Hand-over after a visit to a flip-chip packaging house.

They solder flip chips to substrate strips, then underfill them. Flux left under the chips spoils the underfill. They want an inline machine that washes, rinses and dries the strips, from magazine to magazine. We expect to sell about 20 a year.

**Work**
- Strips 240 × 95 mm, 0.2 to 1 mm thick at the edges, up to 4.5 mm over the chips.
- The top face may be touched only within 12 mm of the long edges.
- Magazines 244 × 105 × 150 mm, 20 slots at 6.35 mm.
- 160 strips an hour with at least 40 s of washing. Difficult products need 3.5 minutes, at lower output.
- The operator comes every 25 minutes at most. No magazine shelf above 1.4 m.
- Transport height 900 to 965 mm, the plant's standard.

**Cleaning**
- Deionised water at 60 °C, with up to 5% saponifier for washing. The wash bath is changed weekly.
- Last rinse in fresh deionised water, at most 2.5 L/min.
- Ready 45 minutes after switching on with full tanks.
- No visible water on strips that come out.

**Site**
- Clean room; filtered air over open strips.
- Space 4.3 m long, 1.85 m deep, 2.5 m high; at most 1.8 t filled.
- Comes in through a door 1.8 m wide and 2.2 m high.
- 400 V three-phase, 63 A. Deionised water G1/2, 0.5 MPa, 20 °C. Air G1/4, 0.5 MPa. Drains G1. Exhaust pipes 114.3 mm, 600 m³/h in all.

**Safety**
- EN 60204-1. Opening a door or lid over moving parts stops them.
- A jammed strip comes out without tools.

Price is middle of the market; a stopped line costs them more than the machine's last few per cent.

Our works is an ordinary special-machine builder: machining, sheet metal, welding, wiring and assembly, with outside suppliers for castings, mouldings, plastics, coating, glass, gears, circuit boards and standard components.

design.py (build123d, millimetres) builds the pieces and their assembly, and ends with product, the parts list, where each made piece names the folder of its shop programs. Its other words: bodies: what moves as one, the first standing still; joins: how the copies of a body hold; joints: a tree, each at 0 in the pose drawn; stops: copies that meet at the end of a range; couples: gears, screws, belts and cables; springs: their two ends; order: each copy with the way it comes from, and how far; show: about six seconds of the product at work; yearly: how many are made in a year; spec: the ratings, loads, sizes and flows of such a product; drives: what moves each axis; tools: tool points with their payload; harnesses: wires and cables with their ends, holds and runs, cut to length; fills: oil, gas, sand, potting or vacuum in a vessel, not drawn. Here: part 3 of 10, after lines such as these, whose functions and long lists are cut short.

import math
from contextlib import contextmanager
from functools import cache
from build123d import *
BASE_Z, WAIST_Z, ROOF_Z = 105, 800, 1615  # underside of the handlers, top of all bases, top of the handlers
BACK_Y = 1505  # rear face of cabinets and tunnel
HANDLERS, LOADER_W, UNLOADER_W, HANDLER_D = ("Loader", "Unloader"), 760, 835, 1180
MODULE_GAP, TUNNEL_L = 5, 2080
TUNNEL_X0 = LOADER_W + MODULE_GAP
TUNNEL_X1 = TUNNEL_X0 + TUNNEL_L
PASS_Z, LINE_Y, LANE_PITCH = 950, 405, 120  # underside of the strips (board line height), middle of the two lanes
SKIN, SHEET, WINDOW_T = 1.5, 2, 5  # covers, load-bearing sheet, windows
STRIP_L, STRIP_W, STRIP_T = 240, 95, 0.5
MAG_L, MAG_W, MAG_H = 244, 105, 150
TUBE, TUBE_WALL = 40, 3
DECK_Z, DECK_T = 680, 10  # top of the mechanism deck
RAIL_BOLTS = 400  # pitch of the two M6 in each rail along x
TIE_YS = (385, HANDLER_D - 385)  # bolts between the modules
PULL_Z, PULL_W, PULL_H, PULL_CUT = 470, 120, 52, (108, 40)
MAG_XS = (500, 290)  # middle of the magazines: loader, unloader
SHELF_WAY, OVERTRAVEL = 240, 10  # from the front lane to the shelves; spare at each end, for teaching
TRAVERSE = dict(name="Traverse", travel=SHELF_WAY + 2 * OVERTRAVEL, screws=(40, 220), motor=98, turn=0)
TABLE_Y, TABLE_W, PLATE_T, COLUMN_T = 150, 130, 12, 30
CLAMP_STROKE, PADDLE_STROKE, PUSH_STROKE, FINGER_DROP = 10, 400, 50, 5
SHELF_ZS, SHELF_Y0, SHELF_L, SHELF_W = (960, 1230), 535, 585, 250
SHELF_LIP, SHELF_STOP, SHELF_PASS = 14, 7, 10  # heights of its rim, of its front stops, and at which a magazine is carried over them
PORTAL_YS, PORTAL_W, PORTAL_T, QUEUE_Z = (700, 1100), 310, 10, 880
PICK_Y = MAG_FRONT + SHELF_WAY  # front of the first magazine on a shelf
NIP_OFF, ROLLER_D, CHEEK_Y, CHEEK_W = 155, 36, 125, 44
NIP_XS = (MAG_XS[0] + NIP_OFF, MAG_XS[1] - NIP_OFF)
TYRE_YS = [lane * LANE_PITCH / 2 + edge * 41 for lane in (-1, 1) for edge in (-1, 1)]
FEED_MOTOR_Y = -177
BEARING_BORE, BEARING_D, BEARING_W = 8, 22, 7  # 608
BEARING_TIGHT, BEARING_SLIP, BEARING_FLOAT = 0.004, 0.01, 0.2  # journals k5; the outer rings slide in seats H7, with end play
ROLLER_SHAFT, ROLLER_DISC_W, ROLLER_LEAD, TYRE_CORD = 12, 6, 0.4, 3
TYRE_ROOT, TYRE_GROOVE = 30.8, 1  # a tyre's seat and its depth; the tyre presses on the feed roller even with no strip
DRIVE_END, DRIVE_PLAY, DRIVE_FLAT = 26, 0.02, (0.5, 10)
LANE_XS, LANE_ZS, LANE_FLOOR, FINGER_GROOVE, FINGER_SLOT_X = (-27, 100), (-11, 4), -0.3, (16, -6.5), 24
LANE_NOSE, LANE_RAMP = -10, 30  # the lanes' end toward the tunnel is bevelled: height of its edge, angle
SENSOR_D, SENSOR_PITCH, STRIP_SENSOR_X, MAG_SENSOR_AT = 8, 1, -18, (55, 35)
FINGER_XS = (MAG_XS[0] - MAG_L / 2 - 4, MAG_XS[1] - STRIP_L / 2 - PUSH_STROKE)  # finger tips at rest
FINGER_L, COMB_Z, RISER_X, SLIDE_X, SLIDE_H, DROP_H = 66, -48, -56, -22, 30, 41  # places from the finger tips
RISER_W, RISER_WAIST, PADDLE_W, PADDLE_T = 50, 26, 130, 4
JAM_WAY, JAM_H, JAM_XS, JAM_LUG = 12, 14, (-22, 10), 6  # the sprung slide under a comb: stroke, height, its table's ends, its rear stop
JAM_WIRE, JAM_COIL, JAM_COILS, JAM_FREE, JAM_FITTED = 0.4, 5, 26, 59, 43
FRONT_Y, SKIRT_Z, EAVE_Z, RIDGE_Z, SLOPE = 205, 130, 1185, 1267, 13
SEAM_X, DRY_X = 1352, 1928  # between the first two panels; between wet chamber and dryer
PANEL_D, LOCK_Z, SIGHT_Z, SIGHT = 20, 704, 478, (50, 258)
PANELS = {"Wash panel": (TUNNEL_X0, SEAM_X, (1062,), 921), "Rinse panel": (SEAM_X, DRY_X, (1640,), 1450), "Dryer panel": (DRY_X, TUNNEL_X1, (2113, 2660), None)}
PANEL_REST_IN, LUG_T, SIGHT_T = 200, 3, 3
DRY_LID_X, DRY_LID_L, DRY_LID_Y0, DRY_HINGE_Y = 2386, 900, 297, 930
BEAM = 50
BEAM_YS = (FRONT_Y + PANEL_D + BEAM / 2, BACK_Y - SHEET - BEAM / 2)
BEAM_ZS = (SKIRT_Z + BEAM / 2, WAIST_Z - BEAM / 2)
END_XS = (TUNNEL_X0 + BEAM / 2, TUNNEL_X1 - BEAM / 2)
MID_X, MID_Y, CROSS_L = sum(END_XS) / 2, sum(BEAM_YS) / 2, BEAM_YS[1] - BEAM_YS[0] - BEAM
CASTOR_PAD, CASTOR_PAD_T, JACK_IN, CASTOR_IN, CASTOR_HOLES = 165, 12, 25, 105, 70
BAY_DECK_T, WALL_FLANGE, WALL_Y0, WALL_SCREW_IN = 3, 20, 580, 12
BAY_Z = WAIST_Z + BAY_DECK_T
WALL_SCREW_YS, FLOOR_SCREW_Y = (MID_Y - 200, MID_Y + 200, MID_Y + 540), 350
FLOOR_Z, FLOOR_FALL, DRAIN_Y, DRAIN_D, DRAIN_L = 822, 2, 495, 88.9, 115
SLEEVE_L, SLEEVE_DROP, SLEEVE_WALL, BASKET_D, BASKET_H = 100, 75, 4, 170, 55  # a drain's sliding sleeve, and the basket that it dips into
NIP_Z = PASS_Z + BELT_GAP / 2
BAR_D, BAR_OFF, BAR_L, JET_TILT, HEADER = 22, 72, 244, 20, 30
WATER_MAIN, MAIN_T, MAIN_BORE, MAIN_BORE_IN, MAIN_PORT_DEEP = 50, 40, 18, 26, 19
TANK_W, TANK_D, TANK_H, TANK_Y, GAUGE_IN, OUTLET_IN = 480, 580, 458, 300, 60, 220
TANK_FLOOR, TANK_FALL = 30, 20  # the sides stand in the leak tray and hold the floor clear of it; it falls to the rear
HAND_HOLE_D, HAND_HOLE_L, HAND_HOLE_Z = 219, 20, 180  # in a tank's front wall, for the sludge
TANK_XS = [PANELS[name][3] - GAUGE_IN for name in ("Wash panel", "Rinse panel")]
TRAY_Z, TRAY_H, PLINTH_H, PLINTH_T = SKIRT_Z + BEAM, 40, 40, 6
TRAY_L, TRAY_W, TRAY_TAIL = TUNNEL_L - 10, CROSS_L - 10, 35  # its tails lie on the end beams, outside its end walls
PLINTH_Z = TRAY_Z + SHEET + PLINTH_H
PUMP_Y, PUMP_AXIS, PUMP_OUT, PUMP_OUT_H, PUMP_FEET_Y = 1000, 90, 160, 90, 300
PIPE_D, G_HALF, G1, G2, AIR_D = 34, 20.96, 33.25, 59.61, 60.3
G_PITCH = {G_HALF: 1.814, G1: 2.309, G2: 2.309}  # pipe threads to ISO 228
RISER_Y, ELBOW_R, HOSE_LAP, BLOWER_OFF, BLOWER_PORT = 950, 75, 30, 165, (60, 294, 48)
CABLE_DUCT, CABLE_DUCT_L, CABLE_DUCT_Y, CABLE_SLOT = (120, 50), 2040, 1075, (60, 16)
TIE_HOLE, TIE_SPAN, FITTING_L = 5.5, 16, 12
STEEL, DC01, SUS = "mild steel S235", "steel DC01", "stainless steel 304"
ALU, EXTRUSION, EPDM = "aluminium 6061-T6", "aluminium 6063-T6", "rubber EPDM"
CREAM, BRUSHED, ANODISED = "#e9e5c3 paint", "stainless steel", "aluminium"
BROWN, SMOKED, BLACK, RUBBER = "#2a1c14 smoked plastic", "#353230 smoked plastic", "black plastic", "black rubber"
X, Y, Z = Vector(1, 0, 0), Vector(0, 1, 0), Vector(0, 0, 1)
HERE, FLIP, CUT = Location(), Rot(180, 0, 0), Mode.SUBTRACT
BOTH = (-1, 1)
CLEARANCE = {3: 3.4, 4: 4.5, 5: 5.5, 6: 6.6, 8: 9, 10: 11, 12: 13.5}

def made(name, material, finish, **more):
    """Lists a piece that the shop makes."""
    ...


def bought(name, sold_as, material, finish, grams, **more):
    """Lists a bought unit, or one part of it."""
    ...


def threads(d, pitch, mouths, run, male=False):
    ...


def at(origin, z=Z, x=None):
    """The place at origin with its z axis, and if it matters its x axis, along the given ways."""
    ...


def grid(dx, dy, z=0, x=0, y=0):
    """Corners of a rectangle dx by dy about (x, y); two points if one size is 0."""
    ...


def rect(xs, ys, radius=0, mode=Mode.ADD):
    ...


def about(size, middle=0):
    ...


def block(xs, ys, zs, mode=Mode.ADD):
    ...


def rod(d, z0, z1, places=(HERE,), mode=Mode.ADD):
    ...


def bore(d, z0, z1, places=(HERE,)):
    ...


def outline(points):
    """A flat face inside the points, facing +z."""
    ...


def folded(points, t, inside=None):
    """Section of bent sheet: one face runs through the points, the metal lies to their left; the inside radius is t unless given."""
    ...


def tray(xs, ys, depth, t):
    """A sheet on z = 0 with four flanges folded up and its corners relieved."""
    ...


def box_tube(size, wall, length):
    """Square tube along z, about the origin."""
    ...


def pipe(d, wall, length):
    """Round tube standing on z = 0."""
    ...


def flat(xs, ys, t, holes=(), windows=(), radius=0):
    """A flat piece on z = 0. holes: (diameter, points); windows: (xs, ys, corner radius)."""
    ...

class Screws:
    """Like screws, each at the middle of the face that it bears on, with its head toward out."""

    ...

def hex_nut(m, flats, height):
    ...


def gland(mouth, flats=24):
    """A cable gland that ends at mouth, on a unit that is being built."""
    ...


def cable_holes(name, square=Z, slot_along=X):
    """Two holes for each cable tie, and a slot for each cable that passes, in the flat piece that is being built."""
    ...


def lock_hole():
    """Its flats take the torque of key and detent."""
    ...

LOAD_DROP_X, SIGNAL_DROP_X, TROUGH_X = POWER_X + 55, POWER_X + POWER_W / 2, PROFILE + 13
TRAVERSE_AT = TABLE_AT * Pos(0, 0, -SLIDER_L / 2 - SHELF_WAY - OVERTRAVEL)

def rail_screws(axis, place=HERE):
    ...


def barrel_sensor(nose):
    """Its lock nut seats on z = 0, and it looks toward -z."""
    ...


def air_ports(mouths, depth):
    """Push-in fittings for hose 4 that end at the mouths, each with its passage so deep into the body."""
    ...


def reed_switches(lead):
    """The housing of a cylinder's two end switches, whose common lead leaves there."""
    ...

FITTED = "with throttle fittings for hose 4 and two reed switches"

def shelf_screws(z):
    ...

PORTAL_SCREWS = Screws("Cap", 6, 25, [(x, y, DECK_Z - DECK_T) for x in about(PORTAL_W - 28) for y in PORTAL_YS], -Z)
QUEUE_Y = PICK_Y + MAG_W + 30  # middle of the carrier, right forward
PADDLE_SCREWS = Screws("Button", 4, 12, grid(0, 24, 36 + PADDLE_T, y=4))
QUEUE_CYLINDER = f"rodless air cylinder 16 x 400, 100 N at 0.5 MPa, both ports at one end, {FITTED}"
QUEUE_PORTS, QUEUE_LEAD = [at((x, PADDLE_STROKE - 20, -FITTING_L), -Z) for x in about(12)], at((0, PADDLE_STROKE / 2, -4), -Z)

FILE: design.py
@made("Shelf", SUS, BRUSHED)
def make_shelf():
    """Its turned-up ends keep the queue from being pushed off; the fork lifts the first magazine over the front stops.

    The upper shelf fills by push-back: each magazine that the traverse brings in slides the row one place on, with 27 N for four full ones.
    The controller counts five and calls the operator; meanwhile it limits the servo to 60 N, so that a full shelf stalls the axis.
    """
    half, relief = SHELF_W / 2 + 1, 2.5 * SHEET
    front, rear = PICK_Y - SHELF_Y0 - 1 - SHEET, SHELF_L + relief
    with BuildPart() as shelf:
        with BuildSketch(Plane.XZ):
            add(folded([(-half, SHELF_LIP), (-half, -SHEET), (half, -SHEET), (half, SHELF_LIP)], SHEET))
        extrude(amount=-SHELF_L)
        with BuildSketch(Plane.YZ):
            add(folded([(front, SHELF_STOP), (front, -SHEET), (rear, -SHEET), (rear, SHELF_LIP)], SHEET))
        extrude(amount=half - relief, both=True)
        with BuildSketch():
            rect(about(TABLE_W + 40), (-20, MAG_W + OVERTRAVEL - 5), 5)  # the fork and its cables rise through here
            rect(about(28), (0, MAG_W + PADDLE_STROKE + 15), 5)  # the paddle's slot
        extrude(amount=SHELF_LIP, both=True, mode=CUT)
        shelf_screws(0).clear(Pos(0, SHELF_Y0, 0))
    return shelf.part


@bought("Queue cylinder", QUEUE_CYLINDER, "aluminium", ANODISED, 620, threads=threads(5, 0.8, [(0, y - QUEUE_Y, 0) for y in PORTAL_YS], (0, 0, 9)))
def make_queue_cylinder():
    with BuildPart() as body:
        block(about(30), (-70, PADDLE_STROKE + 70), (0, 28))
        bore(16, -30, PADDLE_STROKE + 30, [at((0, 0, 18), Y)])
        block(about(6), (-30, PADDLE_STROKE + 30), (18, 28), CUT)
        bore(5, 0, 9, [(0, y - QUEUE_Y) for y in PORTAL_YS])
        air_ports(QUEUE_PORTS, 6)
        reed_switches(QUEUE_LEAD)
        for port, y in zip(QUEUE_PORTS, (-30, PADDLE_STROKE + 30)):  # a gallery to each end of the bore
            block(about(2, port.position.X), (y, port.position.Y), (4, 6), CUT)
            bore(2.5, 3.5, 18, [(port.position.X, y)])
    return body.part


@bought("Queue carrier", QUEUE_CYLINDER, "aluminium", ANODISED, 80, threads=threads(4, 0.7, grid(0, 24, 36, y=4), (0, 0, -9)))
def make_queue_carrier():
    with BuildPart() as carrier:
        block(about(30), about(60), (28.1, 36))
        block(about(5.9), about(60), (18, 29))
        rod(15.9, -30, 30, [at((0, 0, 18), Y)])
        bore(4, 27, 36, grid(0, 24, y=4))
    return carrier.part


@made("Queue paddle", SUS, BRUSHED)
def make_queue_paddle():
    shelf = SHELF_ZS[0] - QUEUE_Z
    with BuildPart() as paddle:
        with BuildSketch(Plane.YZ):
            add(folded([(-30, shelf + 70), (-30, 36), (26, 36)], PADDLE_T))
        extrude(amount=PADDLE_W / 2, both=True)
        for side in BOTH:  # a neck passes the shelf's slot
            block((side * 12, side * PADDLE_W), (-31, 27), (30, shelf + 4), CUT)
        PADDLE_SCREWS.clear()
    return paddle.part


# ================================================================ pinch roller units; origin at the nip
CHEEK_FOOT, CHEEK_OUT = DECK_Z - PASS_Z, CHEEK_Y + PLATE_T
CHEEK_AT = at((0, -CHEEK_Y, 0), -Y)
CHEEK_SCREWS = Screws("Cap", 6, 25, grid(26, CHEEK_Y + CHEEK_OUT, CHEEK_FOOT - DECK_T), -Z)
LANE_SCREWS = [Screws("Cap", 4, 20, grid(30, 0, -3.5, y=side * CHEEK_OUT), Y * side) for side in BOTH]
FEED_MOTOR_AT = at((0, FEED_MOTOR_Y, -ROLLER_D / 2), Y)
FEED_MOTOR_SCREWS = Screws("Cap", 3, 6, grid(31, 31, SHEET), frame=FEED_MOTOR_AT)
FEED_BRACKET_SCREWS = Screws("Button", 4, 8, grid(26, 0, -72, y=-CHEEK_OUT - SHEET), -Y)
STEPPER = "hybrid stepper motor 42 square x 48, shaft 5 with flat, 0.55 N m, 24 V"


@made("Roller cheek", ALU, ANODISED)
def make_roller_cheek():
    with BuildPart() as cheek:
        add(flat(about(CHEEK_W), (CHEEK_FOOT, 38), PLATE_T, [(18, grid(0, ROLLER_D))]))
        bore(BEARING_D + BEARING_SLIP, 0, BEARING_W + BEARING_FLOAT, grid(0, ROLLER_D))  # seats for 608 bearings
        LANE_SCREWS[0].clear(CHEEK_AT)
        CHEEK_SCREWS.tap(CHEEK_AT)
        FEED_BRACKET_SCREWS.tap(CHEEK_AT)
    return cheek.part


def lane_edge():
    """One side of a lane, flared at both ends."""
    (x0, x1), half, flare = LANE_XS, STRIP_W / 2 + 0.5, 3
    return [(x0, half + flare), (x0 + 6, half), (x1 - 40, half), (x1, half + 2 * flare)]


def ramp_z(x):
    return LANE_NOSE + (LANE_XS[1] - x) * math.tan(math.radians(LANE_RAMP))


@made("Lane plate", ALU, ANODISED)
def make_lane_plate():
    (bottom, top), (groove, groove_floor) = LANE_ZS, FINGER_GROOVE
    with BuildPart() as plate:
        with BuildSketch(Plane.XY.offset(bottom)):
            rect(LANE_XS, about(2 * CHEEK_Y))
            for y in TYRE_YS:
                rect(about(40), about(9, y), 3.5, CUT)
            for y in about(LANE_PITCH):  # the fingers rise through these
                rect((FINGER_SLOT_X, LANE_XS[1] + 10), about(groove, y), 3.5, CUT)
        extrude(amount=top - bottom)
        with BuildSketch(Plane.XY.offset(LANE_FLOOR)), GridLocations(0, LANE_PITCH, 1, 2):
            add(outline(lane_edge() + [(x, -y) for x, y in lane_edge()[::-1]]))
        extrude(amount=top - LANE_FLOOR, mode=CUT)
        for y in about(LANE_PITCH):
            block(LANE_XS, about(groove, y), (groove_floor, 0), CUT)
        with BuildSketch(Plane.XZ):  # the ramp picks up a strip that droops on its way from the belts
            add(outline([(0, ramp_z(0)), (LANE_XS[1], LANE_NOSE), (LANE_XS[1], ramp_z(0))]))
        extrude(amount=CHEEK_Y, both=True, mode=CUT)
        bore(SENSOR_D, bottom, 0, grid(0, LANE_PITCH, x=STRIP_SENSOR_X))
        for screws in LANE_SCREWS:
            screws.tap()
    return plate.part


@bought("Strip sensor", "diffuse photoelectric sensor M8 x 1, range 20 mm, 24 V, PNP, with lock nut and lead", SUS, BRUSHED, 18,
        threads=threads(SENSOR_D, SENSOR_PITCH, [(0, 0, 0)], (0, 0, -4), male=True))
def make_strip_sensor():
    return barrel_sensor(4)  # a strip that still reaches into the magazine holds the elevator


def roller(drive_end, disc):
    """A spindle along z with four discs, which bear on the strips' free edges; its shoulders locate the bearings."""
    with BuildPart() as part:
        rod(BEARING_BORE + BEARING_TIGHT, *about(2 * (CHEEK_Y + BEARING_W)))
        if drive_end:
            rod(BEARING_BORE - DRIVE_PLAY, -CHEEK_Y - drive_end, 0)
        ends = part.edges().filter_by(GeomType.CIRCLE).sort_by(Axis.Z)
        chamfer([ends[0], ends[-1]], ROLLER_LEAD)
        rod(ROLLER_SHAFT, -CHEEK_Y, CHEEK_Y)
        rod(disc, *about(ROLLER_DISC_W), [(0, 0, y) for y in TYRE_YS])
    return part.part


@made("Feed roller", "stainless steel 303", BRUSHED)
def make_feed_roller():
    with BuildPart() as part:
        add(roller(DRIVE_END, ROLLER_D))
        with Locations((0, -BEARING_BORE / 2, -CHEEK_Y - DRIVE_END)):  # flat for the coupling's set screw
            block(about(BEARING_BORE), (0, DRIVE_FLAT[0]), (0, DRIVE_FLAT[1]), CUT)
    return part.part


@made("Pinch roller", "stainless steel 303", BRUSHED)
def make_pinch_roller():
    with BuildPart() as part:
        add(roller(0, TYRE_ROOT + 2 * TYRE_GROOVE))
        with Locations(*[(0, 0, y) for y in TYRE_YS]):
            Torus((TYRE_ROOT + TYRE_CORD) / 2, TYRE_CORD / 2, mode=CUT)
    return part.part


@made("Feed motor bracket", SUS, BRUSHED)
def make_feed_motor_bracket():
    with BuildPart() as bracket:
        with BuildSketch(Plane.YZ):
            add(folded([(FEED_MOTOR_Y, 4), (FEED_MOTOR_Y, -50), (-CHEEK_OUT - SHEET, -50), (-CHEEK_OUT - SHEET, -82)], SHEET))
        extrude(amount=CHEEK_W / 2, both=True)
        bore(22.3, 0, SHEET, [FEED_MOTOR_AT])
        FEED_MOTOR_SCREWS.clear()
        FEED_BRACKET_SCREWS.clear()
    return bracket.part


@bought("Feed motor", STEPPER, "aluminium and steel", "black paint", 366, threads=threads(3, 0.5, grid(31, 31), (0, 0, -4.5)))
def make_feed_motor():
    with BuildPart() as motor:
        block(about(42.3), about(42.3), (-48, 0))
        chamfer(motor.edges().filter_by(Axis.Z), 4)
        rod(22, 0, 2)
        block(about(16), (21, 27), (-47, -38))  # socket
        bore(3, -4.5, 0, grid(31, 31))
        bore(5.1, -40, 2)
    return motor.part


@bought("Feed motor shaft", STEPPER, "stainless steel 303", "ground steel", 10)
def make_feed_motor_shaft():
    with BuildPart() as shaft:
        rod(5, -40, 24)
        block(about(5), (-2.5, -2), (9, 24), CUT)
    return shaft.part


@bought("Feed coupling", "beam coupling 19 x 22 for set screws M4, bores 5 and 8, 1.2 N m", "aluminium", ANODISED, 14,
        threads=threads(4, 0.7, [(0, -9.5, z) for z in about(14)], (0, 5.5, 0)))
def make_feed_coupling():
    with BuildPart() as coupling:
        rod(15, -3, 3)
        rod(19, 3, 11, [HERE, FLIP])
        bore(5, -11, 0)
        bore(8, 0, 11)
        bore(4, 0, 10, [at((0, 0, z), -Y) for z in about(14)])
    return coupling.part


# ================================================================ strip pushers; origin between the finger tips, at pass height
SLIDE_AT, RISER_AT, DROP_AT = Pos(SLIDE_X, 0, CHEEK_FOOT), Pos(RISER_X, 0, CHEEK_FOOT + SLIDE_H), Pos(RISER_X, 0, COMB_Z - DROP_H)
SLIDE_SCREWS = Screws("Cap", 5, 16, grid(80, 0, -DECK_T), -Z, SLIDE_AT)
RISER_SCREWS = Screws("Button", 4, 12, grid(0, 40, 6))
JAM_AT = Pos(RISER_X, 0, COMB_Z)
JAM_REAR = JAM_XS[0] - JAM_WAY
JAM_SPRING_AT, JAM_LEAD = at((JAM_REAR - JAM_LUG / 2, 0, 10), X), at((JAM_REAR - JAM_LUG / 2, 19, JAM_H / 2), Y)
JAM_SCREWS = Screws("Button", 4, 12, grid(0, 18, 3), frame=JAM_AT)
COMB_SCREWS = Screws("Button", 4, 8, grid(0, 40, JAM_H + SHEET), frame=JAM_AT)
AIR_SLIDE, FINGER_CYLINDER = f"air slide table cylinder 12 x 50, guided, 55 N at 0.5 MPa, {FITTED}", f"guided compact air cylinder 12 x 5, 55 N at 0.5 MPa, {FITTED}"
PUSHER_PORTS, PUSHER_LEAD = [at((x, 25 + FITTING_L, 7.5), Y) for x in about(50)], at((0, 29, 7.5), Y)
FINGER_PORTS, FINGER_LEAD = [at((-11 - FITTING_L, 0, z), -X) for z in (9, 13 + FINGER_DROP)], at((-15, 10, 13), -X)


@bought("Pusher cylinder", AIR_SLIDE, "aluminium", ANODISED, 330, threads=threads(5, 0.8, grid(80, 0), (0, 0, 8)))
def make_pusher_cylinder():
    with BuildPart() as body:
        block(about(106), about(50), (0, 22))
        block(about(100), about(24), (10, 18), CUT)  # guide
        block(about(100), about(12), (18, 22), CUT)
        bore(5, 0, 8, grid(80, 0))
        air_ports(PUSHER_PORTS, 9)
        reed_switches(PUSHER_LEAD)
    return body.part


@bought("Pusher table", AIR_SLIDE, "aluminium", ANODISED, 150, threads=threads(4, 0.7, grid(0, 40, SLIDE_H, RISER_X - SLIDE_X), (0, 0, -7.9)))
def make_pusher_table():
    with BuildPart() as table:
        block(about(106), about(50), (22.1, SLIDE_H))
        block((-50, 50 - PUSH_STROKE), about(23.9), (10.05, 17.95))
        block((-50, 50 - PUSH_STROKE), about(11.9), (17, 23))
        bore(4, 22, SLIDE_H, grid(0, 40, 0, RISER_X - SLIDE_X))
    return table.part


def comb_riser(top, screws, place):
    """A waisted post from the slide up to top, where the screws that lie at place go into it."""
    height = top - RISER_AT.position.Z
    with BuildPart() as post:
        with BuildSketch(Plane.YZ):
            rect(about(RISER_W), (0, height))
            for side in BOTH:
                rect((side * RISER_WAIST / 2, side * RISER_W), (6, height - 14), 3.5, CUT)
        extrude(amount=8, both=True)
        RISER_SCREWS.clear()
        screws.tap(place.inverse() * RISER_AT)
    return post.part


@made("Loader riser", ALU, ANODISED)
def make_loader_riser():
    return comb_riser(COMB_Z, JAM_SCREWS, HERE)


@made("Unloader riser", ALU, ANODISED)
def make_unloader_riser():
    return comb_riser(COMB_Z - DROP_H, RISER_SCREWS, DROP_AT)


@bought("Finger cylinder", FINGER_CYLINDER, "aluminium", ANODISED, 70)
def make_finger_cylinder():
    with BuildPart() as body:
        block(about(22), about(50), (0, 6))
        block(about(22), about(30), (6, 27))
        block(about(12), about(18), (8, 14 + FINGER_DROP), CUT)
        block(about(8), about(14), (14, 27), CUT)
        air_ports(FINGER_PORTS, 5)
        reed_switches(FINGER_LEAD)
        RISER_SCREWS.clear()
    return body.part


@bought("Finger rod", FINGER_CYLINDER, "aluminium", ANODISED, 25, threads=threads(4, 0.7, grid(0, 18, DROP_H), (0, 0, -8)))
def make_finger_rod():
    with BuildPart() as part:
        block(about(26), about(30), (DROP_H - 8, DROP_H))
        block(about(7.9), about(13.9), (14, DROP_H - 8))
        block(about(11.9), about(17.9), (8 + FINGER_DROP, 14 + FINGER_DROP))
        bore(4, DROP_H - 8, DROP_H, grid(0, 18))
    return part.part


JAM_SLIDE = "miniature ball slide 50 x 50 x 14, stroke 12, with end stops, spring pocket and a reed switch that opens after 1"


def jam_races(d, x0, mode):
    rod(d, x0, JAM_XS[1] - 4, [at((0, y, 3), X) for y in about(30)], mode)


@bought("Jam slide", JAM_SLIDE, "aluminium", ANODISED, 30)
def make_jam_slide():
    with BuildPart() as base:
        block((JAM_REAR, JAM_XS[1]), about(30), (0, 6))
        block((JAM_REAR - JAM_LUG, JAM_REAR), about(30), (0, JAM_H))
        jam_races(2.1, JAM_REAR, CUT)
        bore(JAM_COIL + 0.5, 0, JAM_LUG, [JAM_SPRING_AT])
        reed_switches(JAM_LEAD)
        JAM_SCREWS.clear(JAM_AT, sunk=3)
    return base.part


@bought("Jam table", JAM_SLIDE, "aluminium", ANODISED, 35, threads=threads(4, 0.7, grid(0, 40, JAM_H), Z * -8))
def make_jam_table():
    with BuildPart() as table:
        block(JAM_XS, about(50), (1, JAM_H))
        block(JAM_XS, about(30.2), (0, 6.3), CUT)
        jam_races(2, JAM_XS[0], Mode.ADD)  # the rows of balls
        bore(JAM_COIL + 0.5, 0, JAM_FITTED, [JAM_SPRING_AT])
        JAM_SCREWS.clear(JAM_AT, sunk=JAM_H)
        COMB_SCREWS.tap(JAM_AT)
    return table.part


@made("Jam spring", SUS, BRUSHED)
def make_jam_spring():
    return pipe(JAM_COIL, JAM_WIRE, JAM_FITTED)


@made("Pusher comb", SUS, BRUSHED)
def make_pusher_comb():
    with BuildPart() as comb:
        with BuildSketch(Plane.XZ):
            add(folded([(0, SHEET - 0.5), (-FINGER_L, SHEET - 0.5), (-FINGER_L, COMB_Z + JAM_H), (RISER_X + 8, COMB_Z + JAM_H)], SHEET))
        extrude(amount=LANE_PITCH / 2 + 6, both=True)
        block((-FINGER_L, 0), about(LANE_PITCH - 12), (LANE_ZS[0] - 3, SHEET), CUT)  # leaves one finger for each lane; the web passes under the lane plate
        COMB_SCREWS.clear()
    return comb.part


# ================================================================ mechanism decks
DECK_AT = Pos(0, 0, DECK_Z - DECK_T)


def on_line(x):
    return Pos(x, LINE_Y, PASS_Z)


def deck_screws(width):
    return Screws("Cap", 6, 16, grid(RAIL_BOLTS, HANDLER_D - TUBE, DECK_Z, width / 2, HANDLER_D / 2))


def deck(name, width, end):
    air_way = (about(160, (170, width - 170)[end]), (720, 1020), 20)  # the clean air leaves through the base
    line = Pos(MAG_XS[end], 0, 0).inverse() * DECK_AT
    with BuildPart() as plate:
        add(flat((TUBE + 4, width - TUBE - 4), (4, HANDLER_D - 4), DECK_T, windows=[air_way], radius=5))
        deck_screws(width).clear(DECK_AT)
        bore(CLEARANCE[6], 0, DECK_T, [(width / 2, HANDLER_D - TUBE / 2)])  # for the earth screw
        PORTAL_SCREWS.clear(line)
        for screws in (rail_screws(TRAVERSE, TRAVERSE_AT), DRAG_SCREWS, din_screws("Station rail", STATION_RAIL_AT)):
            screws.tap(line)
        cable_holes(name)
        SLIDE_SCREWS.clear(on_line(FINGER_XS[end]).inverse() * DECK_AT)
        CHEEK_SCREWS.clear(on_line(NIP_XS[end]).inverse() * DECK_AT)
    return plate.part


@made("Loader deck", ALU, ANODISED)
def make_loader_deck():
    return deck("Loader deck", LOADER_W, 0)


@made("Unloader deck", ALU, ANODISED)
def make_unloader_deck():
    return deck("Unloader deck", UNLOADER_W, 1)


# ================================================================ tunnel frame
LEG_XS, LEG_H = (END_XS[0], SEAM_X, DRY_X, END_XS[1]), BEAM_ZS[1] - BEAM_ZS[0] - BEAM
FRAME_FRONT, FRAME_REAR = FRONT_Y + PANEL_D, BACK_Y - SHEET
HOOD_FRONT_SCREWS = Screws("Button", 5, 8, grid(700, 0, WAIST_Z - TUBE_WALL, DRY_LID_X, FRAME_FRONT + 12), -Z)
DRAIN_STRIP_W, REAR_SCREW_IN = 160, 120
REAR_COVERS = {"Drain cover": (TUNNEL_X0 + DRAIN_STRIP_W, MID_X), "Tunnel rear cover": (MID_X, TUNNEL_X1)}
BEARER_XS = (*LEG_XS, DRY_LID_X, TANK_XS[0], *(x + OUTLET_IN for x in TANK_XS))  # under the tray: the tanks' sides, the pumps and the blowers stand over these
TRAY_SCREWS = Screws("Cap", 6, 12, [(x, MID_Y, TRAY_Z + SHEET) for x in END_XS])


@made("Long beam", STEEL, CREAM)
def make_long_beam():
    place = at((MID_X, BEAM_YS[0], BEAM_ZS[1]), X)
    with BuildPart() as beam:
        add(box_tube(BEAM, TUBE_WALL, TUNNEL_L))
        bore(22, 0, BEAM, [at((0, 0, z), -Y) for z in about(TUNNEL_L - 2 * JACK_IN)])
        HOOD_FRONT_SCREWS.clear(place)
        bore(11, BEAM / 2, BEAM, HOOD_FRONT_SCREWS.seen_from(place))  # the heads pass the lower wall
        bore(5, 0, BEAM, [at((0, 0, x - MID_X), X) for x0, x1 in REAR_COVERS.values() for x in (x0 + REAR_SCREW_IN, x1 - REAR_SCREW_IN)])
    return beam.part


@made("Tunnel leg", STEEL, CREAM)
def make_tunnel_leg():
    return box_tube(BEAM, TUBE_WALL, LEG_H)


@made("Lower cross beam", STEEL, CREAM)
def make_lower_cross_beam():
    with BuildPart() as beam:
        add(box_tube(BEAM, TUBE_WALL, CROSS_L))
        TRAY_SCREWS.tap(at((END_XS[0], MID_Y, BEAM_ZS[0]), Y, -X))
    return beam.part


@made("Upper cross beam", STEEL, CREAM)
def make_upper_cross_beam():
    """The same from either end. A handler is bolted to its +x side; the heads pass the other wall."""
    with BuildPart() as beam:
        add(box_tube(BEAM, TUBE_WALL, CROSS_L))
        bore(6, 0, BEAM, [at((x, 0, side * (y - MID_Y)), Y) for side in BOTH for x in about(BEAM - 2 * WALL_SCREW_IN) for y in (FLOOR_SCREW_Y, *WALL_SCREW_YS[1:])])
        ties = [at((0, (BEAM - TUBE) / 2, side * (y - MID_Y)), X) for side in BOTH for y in TIE_YS]
        bore(CLEARANCE[8], 0, BEAM, ties)
        bore(16, -BEAM, 0, ties)
    return beam.part


@made("Cable duct", DC01, CREAM)
def make_cable_duct():
    """Hangs under the cross beams from handler to handler; each load's cable drops through its slot."""
    (y0, y1), height = about(CABLE_DUCT[0]), CABLE_DUCT[1]
    with BuildPart() as duct:
        with BuildSketch(Plane.YZ):
            add(folded([(y0, height), (y0, 0), (y1, 0), (y1, height)], SHEET))
        extrude(amount=CABLE_DUCT_L / 2, both=True)
        with BuildSketch(Plane.XZ.offset(-y1)):  # the loads' cables come in from the power cabinet
            rect(about(80, LOAD_DROP_X - MID_X), (16, 2 * height), 10)
        extrude(amount=SHEET, mode=CUT)
        cable_holes("Cable duct")
    return duct.part

@made("Castor pad", STEEL, CREAM)
def make_castor_pad():
    holes = [(20, [(JACK_IN, JACK_IN)]), (8, grid(CASTOR_HOLES, CASTOR_HOLES, 0, CASTOR_IN, CASTOR_IN))]
    return flat((0, CASTOR_PAD), (0, CASTOR_PAD), CASTOR_PAD_T, holes, radius=4)


@made("Panel ledge", STEEL, CREAM)
def make_panel_ledge():
    """Its tabs stand in slots of the service panels."""
    tabs = [x - TUNNEL_X0 for x0, x1, _, _ in PANELS.values() for x in (x0 + PANEL_REST_IN, x1 - PANEL_REST_IN)]
    with BuildPart() as ledge:
        with BuildSketch(*[Plane.YZ.offset(x) for x in tabs]):
            add(folded([(-10, 11), (-10, -LUG_T), (30, -LUG_T)], LUG_T))
        extrude(amount=10, both=True)
        block((tabs[0], tabs[-1]), (5, 30), (-LUG_T, 0))
    return ledge.part


@made("Lock keeper", STEEL, CREAM)
def make_lock_keeper():
    with BuildPart() as keeper:
        with BuildSketch(Plane.YZ):
            add(folded([(30, 0), (0, 0), (0, -27)], LUG_T))
        extrude(amount=25, both=True)
    return keeper.part


@made("Frame end sheet", DC01, CREAM)
def make_frame_end_sheet():
    """Closes the frame behind the unloader, and carries the air unit."""
    _, y, z = AIR_UNIT_AT.position
    with BuildPart() as sheet:
        add(flat((HANDLER_D - TUBE, BEAM_YS[1]), BEAM_ZS, LUG_T, windows=[(about(64, y - 33), about(40, z), 6)]))
        AIR_UNIT_SCREWS.tap(at((TUNNEL_X1, 0, 0), X))
    return sheet.part


# ================================================================ tunnel panels
def service_panel(name):
    """A folded panel that stands on the ledge and is locked at the top; origin in the middle of its face, which looks to -z."""
    x0, x1, pulls, sight = PANELS[name]
    middle, level, height = (x0 + x1) / 2, (SKIRT_Z + WAIST_Z) / 2, WAIST_Z - SKIRT_Z
    with BuildPart() as panel:
        add(tray(about(x1 - x0 - 2), (-height / 2, height / 2 - 2), PANEL_D, SKIN))
        with BuildSketch():
            for x in pulls:
                rect(about(PULL_CUT[0], middle - x), about(PULL_CUT[1], PULL_Z - level), 2)
            with Locations(*[(middle - x, LOCK_Z - level) for x in pulls]):
                add(lock_hole())
            if sight:
                rect(about(SIGHT[0], middle - sight), about(SIGHT[1], SIGHT_Z - level), 2)
        extrude(amount=SKIN, mode=CUT)
        for x in about(x1 - x0 - 2 * PANEL_REST_IN):
            block(about(22, x), about(2 * SKIN, -height / 2), (8, 16.5), CUT)
    return panel.part


@made("Wash panel", DC01, CREAM)
def make_wash_panel():
    return service_panel("Wash panel")


@made("Rinse panel", DC01, CREAM)
def make_rinse_panel():
    return service_panel("Rinse panel")


@made("Dryer panel", DC01, CREAM)
def make_dryer_panel():
    return service_panel("Dryer panel")


@made("Sight pane", "acrylic", SMOKED)
def make_sight_pane():
    return flat(about(SIGHT[0] + 26), about(SIGHT[1] + 26), SIGHT_T, radius=4)


def rear_cover_points(name):
    x0, x1 = REAR_COVERS[name]
    return [(x, z) for x in about(x1 - x0 - 2 * REAR_SCREW_IN) for z in about(BEAM_ZS[1] - BEAM_ZS[0])]


def rear_cover(name):
    """Its slots for the drain pipes are open below, so that it lifts off with the valves in place."""
    (x0, x1), height = REAR_COVERS[name], WAIST_Z - SKIRT_Z
    slots = [(about(10, 40 * k), about(120, -120), 4) for k in range(-8, 9)]  # air for the blowers
    slots += [(about(d + 8, (x0 + x1) / 2 - x), (-height, z + d / 2 + 4 - sum(BEAM_ZS) / 2), d / 2) for d, x, z in REAR_OUTLETS if x0 < x < x1]
    return flat(about(x1 - x0 - 2), about(height), SKIN, [(5.5, rear_cover_points(name))], slots)


@made("Tunnel rear cover", DC01, CREAM)
def make_tunnel_rear_cover():
    return rear_cover("Tunnel rear cover")


@made("Drain cover", DC01, CREAM)
def make_drain_cover():
    return rear_cover("Drain cover")


@made("Drain strip", DC01, CREAM)
def make_drain_strip():
    """Stays on the frame, round the wash tank's two pipes."""
    holes = [(d + 10, [(x - TUNNEL_X0, z - SKIRT_Z)]) for d, x, z in REAR_OUTLETS if x < TUNNEL_X0 + DRAIN_STRIP_W]
    return flat((1, DRAIN_STRIP_W - 1), (0, WAIST_Z - SKIRT_Z), SKIN, holes)


# ================================================================ tanks, pumps and blowers
TANK_Z = TRAY_Z + SHEET
SUCTION_Z = PLINTH_H + PUMP_AXIS  # above the tank's underside
HEATER_AT, PROBE_AT, FLOAT_AT, DUMP_AT, LEVEL_AT = (110, 90), (360, 110), (360, 220), (34, 60), (34, 374)  # in the rear wall: x, z
UPPER_AT = (360, 335)  # for the wash tank's make-up float, and the rinse tank's resistivity cell
BASKET_Y = round(DRAIN_Y - TANK_Y - (FLOOR_Z - TANK_Z - TANK_H) * math.tan(math.radians(FLOOR_FALL)))
TRAY_DRAIN_AT, OUTLET_Y = (1285, TRAY_Z + 20), BACK_Y + 22
# A boss: outside, thread, pitch, length
BOSSES = {"Heater boss": (72, G2, G_PITCH[G2], 20), "Sensor boss": (30, G_HALF, G_PITCH[G_HALF], 16), "Drain boss": (44, G1, G_PITCH[G1], 20)}
REAR_OUTLETS = [(PIPE_D, x + px, TANK_Z + pz) for x in TANK_XS for px, pz in (DUMP_AT, LEVEL_AT)] + [(BAR_D, *TRAY_DRAIN_AT)]
TANK_EARTH_SCREW = Screws("Button", 4, 8, [(HEATER_AT[0], TANK_D, TANK_H - 28)], Y)  # above the water
PUMP_SCREWS = Screws("Button", 8, 20, grid(124, 100, 6, y=PUMP_FEET_Y))
BLOWER_FEET_Y = 177.5
BLOWER_SCREWS = Screws("Cap", 10, 20, grid(260, 115, 5, y=BLOWER_FEET_Y))
THREAD_IN, COUPLING_L, PIPE_GAP, OUTLET_OUT, FERRULE_L = 14, 44, 4, 45, 40
LOCK_BALLS_IN, LOCK_BALLS_PROUD = 14, 0.5  # in a quick coupling's mouth
FILTER_Y, FILTER_D, FILTER_SIDE, FILTER_FOOT, FILTER_FOOT_T = 1300, 168, 100, 236, 6
FILTER_SCREWS = Screws("Cap", 6, 12, [Y.rotate(Axis.Z, 120 * k) * (FILTER_FOOT / 2 - 10) for k in range(3)], frame=Pos(0, 0, FILTER_FOOT_T))
FILTERS_AT = [Pos(x + OUTLET_IN, FILTER_Y, BAY_Z) for x in TANK_XS]
MAIN_BOLTS = grid(50, 34)[::3]  # round a filter's outlet
THREAD_TURNED, THREAD_LEAD, BOSS_EDGE = 22, 1, 0.5
PUMP, BLOWER = "multistage stainless pump with motor 1.5 kW, 400 V, 40 L/min at 0.7 MPa, G1", "side channel blower with motor 2.2 kW, 400 V, 210 m3/h, 270 mbar, G2"


@made("Leak tray", SUS, BRUSHED)
def make_leak_tray():
    with BuildPart() as part:
        with BuildSketch(Plane.YZ):
            add(folded([(-TRAY_W / 2, TRAY_H), (-TRAY_W / 2, 0), (TRAY_W / 2, 0), (TRAY_W / 2, TRAY_H)], SHEET))
        extrude(amount=TRAY_L / 2, both=True)
        TRAY_SCREWS.clear(Pos(MID_X, MID_Y, TRAY_Z))
        bore(BAR_D + 0.5, -SHEET, 0, [at((TRAY_DRAIN_AT[0] - MID_X, TRAY_W / 2, TRAY_DRAIN_AT[1] - TRAY_Z), Y)])
    return part.part


@made("Tray end", SUS, BRUSHED)
def make_tray_end():
    return flat(about(TRAY_W - 2 * SHEET), (SHEET, TRAY_H), SHEET, radius=SHEET)


def plinth(width, length, screws, y):
    with BuildPart() as part:
        with BuildSketch(Plane.YZ):  # its legs run across the beam under the tray
            add(folded([(width / 2, -PLINTH_H), (width / 2, 0), (-width / 2, 0), (-width / 2, -PLINTH_H)], PLINTH_T, 1.5 * PLINTH_T))
        extrude(amount=length / 2, both=True)
        screws.tap(Pos(0, y, 0))
    return part.part


@made("Pump plinth", SUS, BRUSHED)
def make_pump_plinth():
    return plinth(160, 170, PUMP_SCREWS, PUMP_FEET_Y)


@made("Blower plinth", SUS, BRUSHED)
def make_blower_plinth():
    return plinth(180, 320, BLOWER_SCREWS, BLOWER_FEET_Y)


@made("Tank wrapper", SUS, BRUSHED)
def make_tank_wrapper():
    with BuildPart() as wrapper:
        with BuildSketch(Plane.YZ.offset(SHEET)):
            add(folded([(0, TANK_H), (0, TANK_FLOOR + TANK_FALL), (TANK_D, TANK_FLOOR), (TANK_D, TANK_H)], SHEET))
        extrude(amount=TANK_W - 2 * SHEET)
        bore(12.5, 0, SHEET, [at((GAUGE_IN, 0, z), Y) for z in about(254, SIGHT_Z - TANK_Z)])
        bore(HAND_HOLE_D - 2 * SHEET, 0, SHEET, [at((OUTLET_IN, 0, HAND_HOLE_Z), Y)])
        for d, (x, z) in ((PIPE_D + 0.2, (OUTLET_IN, SUCTION_Z)), (58, HEATER_AT), (20, PROBE_AT), (20, FLOAT_AT), (20, UPPER_AT), (30, DUMP_AT), (30, LEVEL_AT)):
            bore(d, -SHEET, 0, [at((x, TANK_D, z), Y)])
        TANK_EARTH_SCREW.tap()
    return wrapper.part


@made("Tank side", SUS, BRUSHED)
def make_tank_side():
    return flat((0, TANK_D), (0, TANK_H), SHEET, radius=2 * SHEET)


@made("Hand hole neck", SUS, BRUSHED)
def make_hand_hole_neck():
    return pipe(HAND_HOLE_D, SHEET, HAND_HOLE_L)


@bought("Hand hole cap", "end cap for pipe 219, stainless, with EPDM lining and band clamp, 0.05 MPa, 100 C", SUS, BRUSHED, 900)
def make_hand_hole_cap():
    with BuildPart() as cap:
        rod(HAND_HOLE_D + 10, -16, 3)
        chamfer(cap.edges().group_by(Axis.Z)[-1], 2)
        block(about(40), (HAND_HOLE_D / 2, HAND_HOLE_D / 2 + 18), (-15, -1))  # the band's lock
        bore(HAND_HOLE_D, -16, 0)
    return cap.part


@made("Tank lid", SUS, BRUSHED)
def make_tank_lid():
    """The strainer hangs in it. With the drain's sleeve pushed up, strainer, lid or the whole tank pass out forward under the drain pipe."""
    with BuildPart() as lid:
        add(tray(about(TANK_W + 7), about(TANK_D + 7), 14, SKIN))
        bore(BASKET_D + 2, 0, SKIN, [(OUTLET_IN - TANK_W / 2, TANK_D / 2 - BASKET_Y)])
    return lid.part


def weld_boss(name):
    """A socket, threaded through, with a lead-in at its mouth."""
    d, thread, _, length = BOSSES[name]
    with BuildPart() as boss:
        add(pipe(d, (d - thread) / 2, length))
        chamfer(boss.edges().group_by(Axis.Z)[-1], BOSS_EDGE)
    return boss.part


def boss_threads(name):
    _, thread, pitch, length = BOSSES[name]
    return threads(thread, pitch, [(0, 0, length)], (0, 0, -length))


@made("Heater boss", SUS, BRUSHED, threads=boss_threads("Heater boss"))
def make_heater_boss():
    return weld_boss("Heater boss")


@made("Sensor boss", SUS, BRUSHED, threads=boss_threads("Sensor boss"))
def make_sensor_boss():
    return weld_boss("Sensor boss")


@made("Drain boss", SUS, BRUSHED, threads=boss_threads("Drain boss"))
def make_drain_boss():
    return weld_boss("Drain boss")


def screw_plug(flats, d, length):
    """Hexagon on z = 0 and thread below it, for a unit that is being built."""
    with BuildSketch() as hexagon:
        RegularPolygon(flats / 2, 6, major_radius=False)
    extrude(hexagon.sketch, amount=12)
    rod(d, -length, 0)


HEATER_GLAND = at((0, -58, 55), -Y)


@bought("Tank heater", "screw-plug immersion heater G2, 400 V 9 kW, stainless, with thermostat and limiter", SUS, BRUSHED, 2400, threads=threads(G2, G_PITCH[G2], [(0, 0, 0)], (0, 0, -18), male=True))
def make_tank_heater():
    with BuildPart() as heater:
        screw_plug(70, G2, 18)
        rod(76, 12, 85)
        gland(HEATER_GLAND)
        with PolarLocations(19, 6):
            rod(8.5, -460, -18)
        rod(50, -460, -455)
    return heater.part


@bought("Tank probe", "Pt100 probe 6 x 120, G1/2", SUS, BRUSHED, 120, threads=threads(G_HALF, G_PITCH[G_HALF], [(0, 0, 0)], (0, 0, -14), male=True))
def make_tank_probe():
    with BuildPart() as probe:
        screw_plug(27, G_HALF, 14)
        rod(18, 12, 45)
        rod(6, -120, -14)
    return probe.part


@bought("Level switch", "side-mounted float switch, G1/2, 24 V", SUS, BRUSHED, 90, threads=threads(G_HALF, G_PITCH[G_HALF], [(0, 0, 0)], (0, 0, -14), male=True))
def make_level_switch():
    with BuildPart() as switch:
        screw_plug(27, G_HALF, 14)
        rod(12, 12, 26)
        rod(8, -40, -14)
        rod(17, -90, -40)
    return switch.part


@bought("Resistivity cell", "resistivity cell 0 to 18 Mohm cm with transmitter, G1, 24 V, 4-20 mA", SUS, BRUSHED, 380, threads=threads(G1, G_PITCH[G1], [(0, 0, 0)], (0, 0, -16), male=True))
def make_resistivity_cell():
    with BuildPart() as cell:
        screw_plug(41, G1, 16)
        rod(38, 12, 70)
        rod(16, -85, -16)
        bore(12, -85, -30)
        rod(6, -80, -30)  # inner electrode
    return cell.part


@bought("Leak sensor", "liquid leak sensor 36 x 16, weighted, lies on the floor, 24 V", "PP", "white plastic", 70)
def make_leak_sensor():
    with BuildPart() as sensor:
        rod(36, 1, 16)
        fillet(sensor.edges().group_by(Axis.Z)[-1], 3)
        with PolarLocations(13, 3):  # electrodes
            rod(5, 0, 1)
    return sensor.part


@bought("Level gauge", "level gauge 254 mm centres, M12, stainless 316 with guarded borosilicate tube, ball checks, EPDM seals, 120 C", "stainless steel 316", "black", 620,
        threads=threads(12, 1.75, grid(0, 254), (0, 0, -21), male=True))
def make_level_gauge():
    with BuildPart() as gauge:
        with BuildSketch():
            SlotOverall(286, 35, rotation=90)
        extrude(amount=22)
        block(about(16), about(220), (19, 22), CUT)
        rod(12, -21, 0, grid(0, 254))  # hollow bolts with sealing rings
    return gauge.part


@bought("Strainer", "lift-out basket strainer 170 x 55, 100 mesh, stainless, with rim and splash cover", SUS, BRUSHED, 420)
def make_strainer():
    """All water that returns falls through it. It hangs 29 over the bath, which stays in while it is cleaned."""
    with BuildPart() as strainer:
        rod(BASKET_D, -BASKET_H, 0)
        bore(BASKET_D - 2 * SKIN, SKIN - BASKET_H, 0)
        with PolarLocations(BASKET_D / 2 - 15, 12):  # the mesh
            block(about(40), about(16), (-BASKET_H, -15), CUT)
        add(pipe(BASKET_D + 20, 43, SKIN))
    return strainer.part


@bought("Drain sleeve", "EPDM hose sleeve 89 x 100, 120 C, with a wing-screw band clamp", EPDM, RUBBER, 170)
def make_drain_sleeve():
    return pipe(DRAIN_D + 2 * SLEEVE_WALL, SLEEVE_WALL, SLEEVE_L)  # it also vents the tank to the exhaust


def pipe_coupling(d, length):
    with BuildPart() as part:
        add(pipe(d + 8, 4, length))
        with Locations((0, 0, 0), (0, 0, length - 15)):
            add(hex_nut(d, d + 12, 15))
    return part.part


@bought("Suction coupling", "clamp ring coupling for pipe 34, stainless, EPDM", SUS, BRUSHED, 260)
def make_suction_coupling():
    return pipe_coupling(PIPE_D, COUPLING_L)


def threaded_pipe(d, wall, length, thread, ends):
    """A pipe whose ends (0, 1 or both) are turned down, chamfered and threaded."""
    waste = [(thread / 2 - THREAD_LEAD, 0), (thread / 2, THREAD_LEAD), (thread / 2, THREAD_TURNED), (d, THREAD_TURNED), (d, 0)]
    with BuildPart() as part:
        add(pipe(d, wall, length))
        with BuildSketch(Plane.XZ):
            for end in ends:
                add(outline([(r, abs(end * length - z)) for r, z in waste]))
        revolve(axis=Axis.Z, mode=CUT)
    return part.part


def pipe_threads(d, length, ends):
    return [t for end in ends for t in threads(d, G_PITCH[d], [(0, 0, end * length)], (0, 0, (1 - 2 * end) * (THREAD_IN + 2)), male=True)]


NIPPLE_L = PUMP_Y + THREAD_IN - (TANK_Y + TANK_D + OUTLET_OUT + PIPE_GAP)
RISER_Z = PLINTH_Z + PUMP_AXIS + PUMP_OUT_H
AIR_NIPPLE_L = BLOWER_OFF - ELBOW_R + THREAD_IN
AIR_FOOT_Z, AIR_HEAD_Z = PLINTH_Z + BLOWER_PORT[2] + ELBOW_R, NIP_Z - ELBOW_R


@made("Suction nipple", SUS, BRUSHED, threads=pipe_threads(G1, NIPPLE_L, [0]))
def make_suction_nipple():
    return threaded_pipe(PIPE_D, 3.5, NIPPLE_L, G1, [0])


def hose(path, d, inside, thread, plug=False):
    """A hose along the path, with a ferrule beyond each end and a swivel nipple on it. plug: at the far end a quick coupling's plug instead."""
    with BuildPart() as part:
        with BuildSketch(Plane(path @ 0, z_dir=path % 0)):
            Circle(d / 2)
            Circle(inside / 2, mode=CUT)
        sweep(path=path)
        for end, side in enumerate(BOTH):
            seat, plain = at(path @ end + (path % end) * side * FERRULE_L, (path % end) * -side), plug and end
            reach = COUPLING_L / 2 if plain else THREAD_IN
            rod(d + 4, 0, FERRULE_L, [seat])
            rod(BAR_D if plain else thread, -reach, 0, [seat])
            if plain:
                with Locations(seat * Pos(0, 0, -LOCK_BALLS_IN - 1.6)):
                    add(pipe(BAR_D + 2, 1.1 + LOCK_BALLS_PROUD, 3.2), mode=CUT)  # the balls' groove
            else:
                with Locations(seat):
                    add(hex_nut(inside, {G_HALF: 27, G1: 41}[thread], 12))
            bore(inside + 1, -reach, FERRULE_L, [seat])
    return part.part


RISER_TOP = Vector(0, FILTER_Y - PUMP_Y - PUMP_OUT, BAY_Z - RISER_Z)


@bought("Pump riser", "braided convoluted PTFE hose DN25 x 440, 1.6 MPa, 200 C, stainless swivel nipples G1 with EPDM seals", SUS, BRUSHED, 850,
        threads=threads(G1, G_PITCH[G1], [(0, 0, 0)], Z * -THREAD_IN, male=True) + threads(G1, G_PITCH[G1], [RISER_TOP], Z * THREAD_IN, male=True))
def make_pump_riser():
    """It carries nothing, and takes up what pump and filter stand off their places."""
    return hose(Edge.make_spline([Z * FERRULE_L, RISER_TOP - Z * FERRULE_L], [Z, Z]), PIPE_D, 25, G1)


TANK_DRAIN_Y = TANK_Y + TANK_D + BOSSES["Drain boss"][3] - THREAD_IN
TRAY_DRAIN_Y = MID_Y + TRAY_W / 2 - SHEET - THREAD_IN
TANK_DRAIN_L, TRAY_DRAIN_L = OUTLET_Y - TANK_DRAIN_Y, OUTLET_Y - TRAY_DRAIN_Y


@made("Tank drain", SUS, BRUSHED, threads=pipe_threads(G1, TANK_DRAIN_L, [0, 1]))
def make_tank_drain():
    return threaded_pipe(PIPE_D, 3.5, TANK_DRAIN_L, G1, [0, 1])


@made("Tray drain", SUS, BRUSHED, threads=pipe_threads(G_HALF, TRAY_DRAIN_L, [0, 1]))
def make_tray_drain():
    return threaded_pipe(BAR_D, 3, TRAY_DRAIN_L, G_HALF, [0, 1])


# The valve is drawn shut, about its ball: the flow runs along z, the stem along y.
BALL_VALVE, BALL_VALVE_L = "stainless ball valve G1, female, lever, DN 25, PTFE seats, 63 bar", 82
VALVE_STEM = at((0, 0, 0), Y)


@bought("Drain valve", BALL_VALVE, SUS, BRUSHED, 380, threads=[t for side in BOTH for t in threads(G1, G_PITCH[G1], [(0, 0, side * BALL_VALVE_L / 2)], (0, 0, -side * 17))])
def make_drain_valve():
    half = BALL_VALVE_L / 2
    with BuildPart() as body:
        rod(52, 17 - half, half - 17)
        chamfer(body.edges().filter_by(GeomType.CIRCLE), 5)
        with Locations((0, 0, -half), (0, 0, half - 17)):
            add(hex_nut(G1, 40, 17))
        rod(22, 0, 42, [VALVE_STEM])
        bore(25, -half, half)
        Sphere(21, mode=CUT)
        bore(10.1, 0, 42, [VALVE_STEM])
    return body.part


@bought("Drain valve ball", BALL_VALVE, SUS, BRUSHED, 190)
def make_drain_valve_ball():
    with BuildPart() as ball:
        Sphere(20.95, rotation=(0, 90, 0))
        rod(10, 0, 52, [VALVE_STEM])
        with Locations(VALVE_STEM * Pos(0, 0, 42.1)):  # lever
            add(flat((-110, 12), about(20), 4, radius=6))
        bore(25, -21, 21, [at((0, 0, 0), X)])
    return ball.part


PUMP_SHAFT, PUMP_GLAND = at((0, 0, PUMP_AXIS), Y), at((31, 213, PUMP_AXIS + 99), -Y)
PUMP_PORTS = threads(G1, 2.309, [(0, 0, PUMP_AXIS)], (0, 16, 0)) + threads(G1, 2.309, [(0, PUMP_OUT, PUMP_AXIS + PUMP_OUT_H)], (0, 0, -16))


@bought("Pump", PUMP, SUS, BRUSHED, 13500, threads=PUMP_PORTS)
def make_pump():
    outlet = [(0, PUMP_OUT, PUMP_AXIS)]
    with BuildPart() as pump:
        for d, y0, y1 in ((48, 0, 24), (134, 24, 195), (150, 195, 215), (128, 215, 370), (142, 370, 430)):
            rod(d, y0, y1, [PUMP_SHAFT])
        with Locations(PUMP_SHAFT), PolarLocations(66, 16):  # motor's fins
            block(about(10), about(3), (215, 370))
        rod(48, 0, PUMP_OUT_H, outlet)
        block(about(92), about(90, 280), (PUMP_AXIS, PUMP_AXIS + 115))  # terminal box
        gland(PUMP_GLAND)
        block(about(70), about(120, PUMP_FEET_Y), (0, PUMP_AXIS))
        block(about(150), about(130, PUMP_FEET_Y), (0, 6))
        for d, y0, y1 in ((G1, 0, 16), (27, 16, 30), (124, 30, 185), (14.1, 185, 400)):
            bore(d, y0, y1, [PUMP_SHAFT])
        bore(27, 0, PUMP_OUT_H, outlet)
        bore(G1, PUMP_OUT_H - 16, PUMP_OUT_H, outlet)
        PUMP_SCREWS.clear()
    return pump.part


@bought("Pump rotor", PUMP, SUS, BRUSHED, 3000)
def make_pump_rotor():
    with BuildPart() as rotor:
        rod(14, 40, 400)
        rod(104, 0, 8, [(0, 0, 44 + 20 * stage) for stage in range(7)])  # impellers
    return rotor.part


FILTER_OUT = NIP_Z + BAR_OFF - BAY_Z


@bought("Water filter", "top-loading filter housing on a foot for four pleated 125 mm cartridges, stainless, 10 um, 60 L/min, 1 MPa, G1 and O-ring pad, with gauge", SUS, BRUSHED, 7200,
        threads=threads(G1, 2.309, [(0, 0, 0)], (0, 0, 16)) + threads(6, 1, [(x, -FILTER_SIDE, FILTER_OUT + z) for x, z, _ in MAIN_BOLTS], (0, 13, 0)))
def make_water_filter():
    """Its foot is screwed to the deck. The band clamp frees only the cover, and the cartridges lift out under the bay's roof."""
    side = at((0, 0, FILTER_OUT), -Y)
    with BuildPart() as housing:
        rod(FILTER_FOOT, 0, FILTER_FOOT_T)
        rod(FILTER_D, 0, FILTER_OUT + 50)
        rod(FILTER_D + 18, FILTER_OUT + 30, FILTER_OUT + 44)  # band clamp
        with Locations(side):
            block(about(72), about(WATER_MAIN), (0, FILTER_SIDE))
        rod(14, -FILTER_SIDE, 0, [side])
        rod(52, -FILTER_SIDE - 24, -FILTER_SIDE, [side])  # gauge
        bore(FILTER_D - 4, 20, FILTER_OUT + 40)
        bore(27, 0, 20)
        bore(G1, 0, 16)
        bore(MAIN_BORE, 0, FILTER_SIDE, [side])
        bore(6, FILTER_SIDE - 13, FILTER_SIDE, [side * Pos(p) for p in MAIN_BOLTS])
        FILTER_SCREWS.clear()
    return housing.part


BLOWER_SHAFT, BLOWER_GLAND = at((0, 0, 175), Y), at((65, 193, 283), X)
BLOWER_MOUTHS = [(side * BLOWER_PORT[0], *BLOWER_PORT[1:]) for side in BOTH]  # inlet, outlet


@bought("Blower", BLOWER, "aluminium", "grey paint", 21000, threads=threads(G2, 2.309, BLOWER_MOUTHS, (0, -18, 0)))
def make_blower():
    ports = [at(mouth, -Y) for mouth in BLOWER_MOUTHS]
    with BuildPart() as blower:
        rod(334, 0, 100, [BLOWER_SHAFT])
        fillet(blower.edges().filter_by(GeomType.CIRCLE), 30)
        rod(154, 100, 272, [BLOWER_SHAFT])
        rod(170, 272, 346, [BLOWER_SHAFT])
        with Locations(BLOWER_SHAFT), PolarLocations(79, 16):  # motor's fins
            block(about(10), about(3.5), (100, 272))
        block(about(87), (138, 248), (175, 305))  # terminal box
        gland(BLOWER_GLAND)
        rod(75, 0, 254, ports)  # silencers
        block(about(295), about(150, BLOWER_FEET_Y), (0, 5))
        block(about(120), about(115, BLOWER_FEET_Y), (0, 30))
        bore(300, 25, 75, [BLOWER_SHAFT])
        bore(24.1, 75, 300, [BLOWER_SHAFT])
        bore(G2, 0, 18, ports)
        bore(48, 0, 235, ports)
        BLOWER_SCREWS.clear()
    return blower.part


@bought("Blower rotor", BLOWER, "aluminium", ANODISED, 4000)
def make_blower_rotor():
    with BuildPart() as rotor:
        rod(24, 35, 300)
        rod(210, 40, 60)
        with PolarLocations(124, 24):
            block(about(44), about(3), (30, 70))
    return rotor.part


@bought("Blower inlet filter", "blower inlet filter G2, 84 x 110, 210 m3/h", "zinc steel", "black paint", 450, threads=threads(G2, 2.309, [(0, 0, 0)], (0, 0, -16), male=True))
def make_blower_inlet_filter():
    with BuildPart() as part:
        rod(G2, -16, 0)
        rod(84, 0, 110)
        bore(50, -16, 106)
        with PolarLocations(34, 10):  # the pleated element
            block(about(20), about(6), (12, 98), CUT)
    return part.part
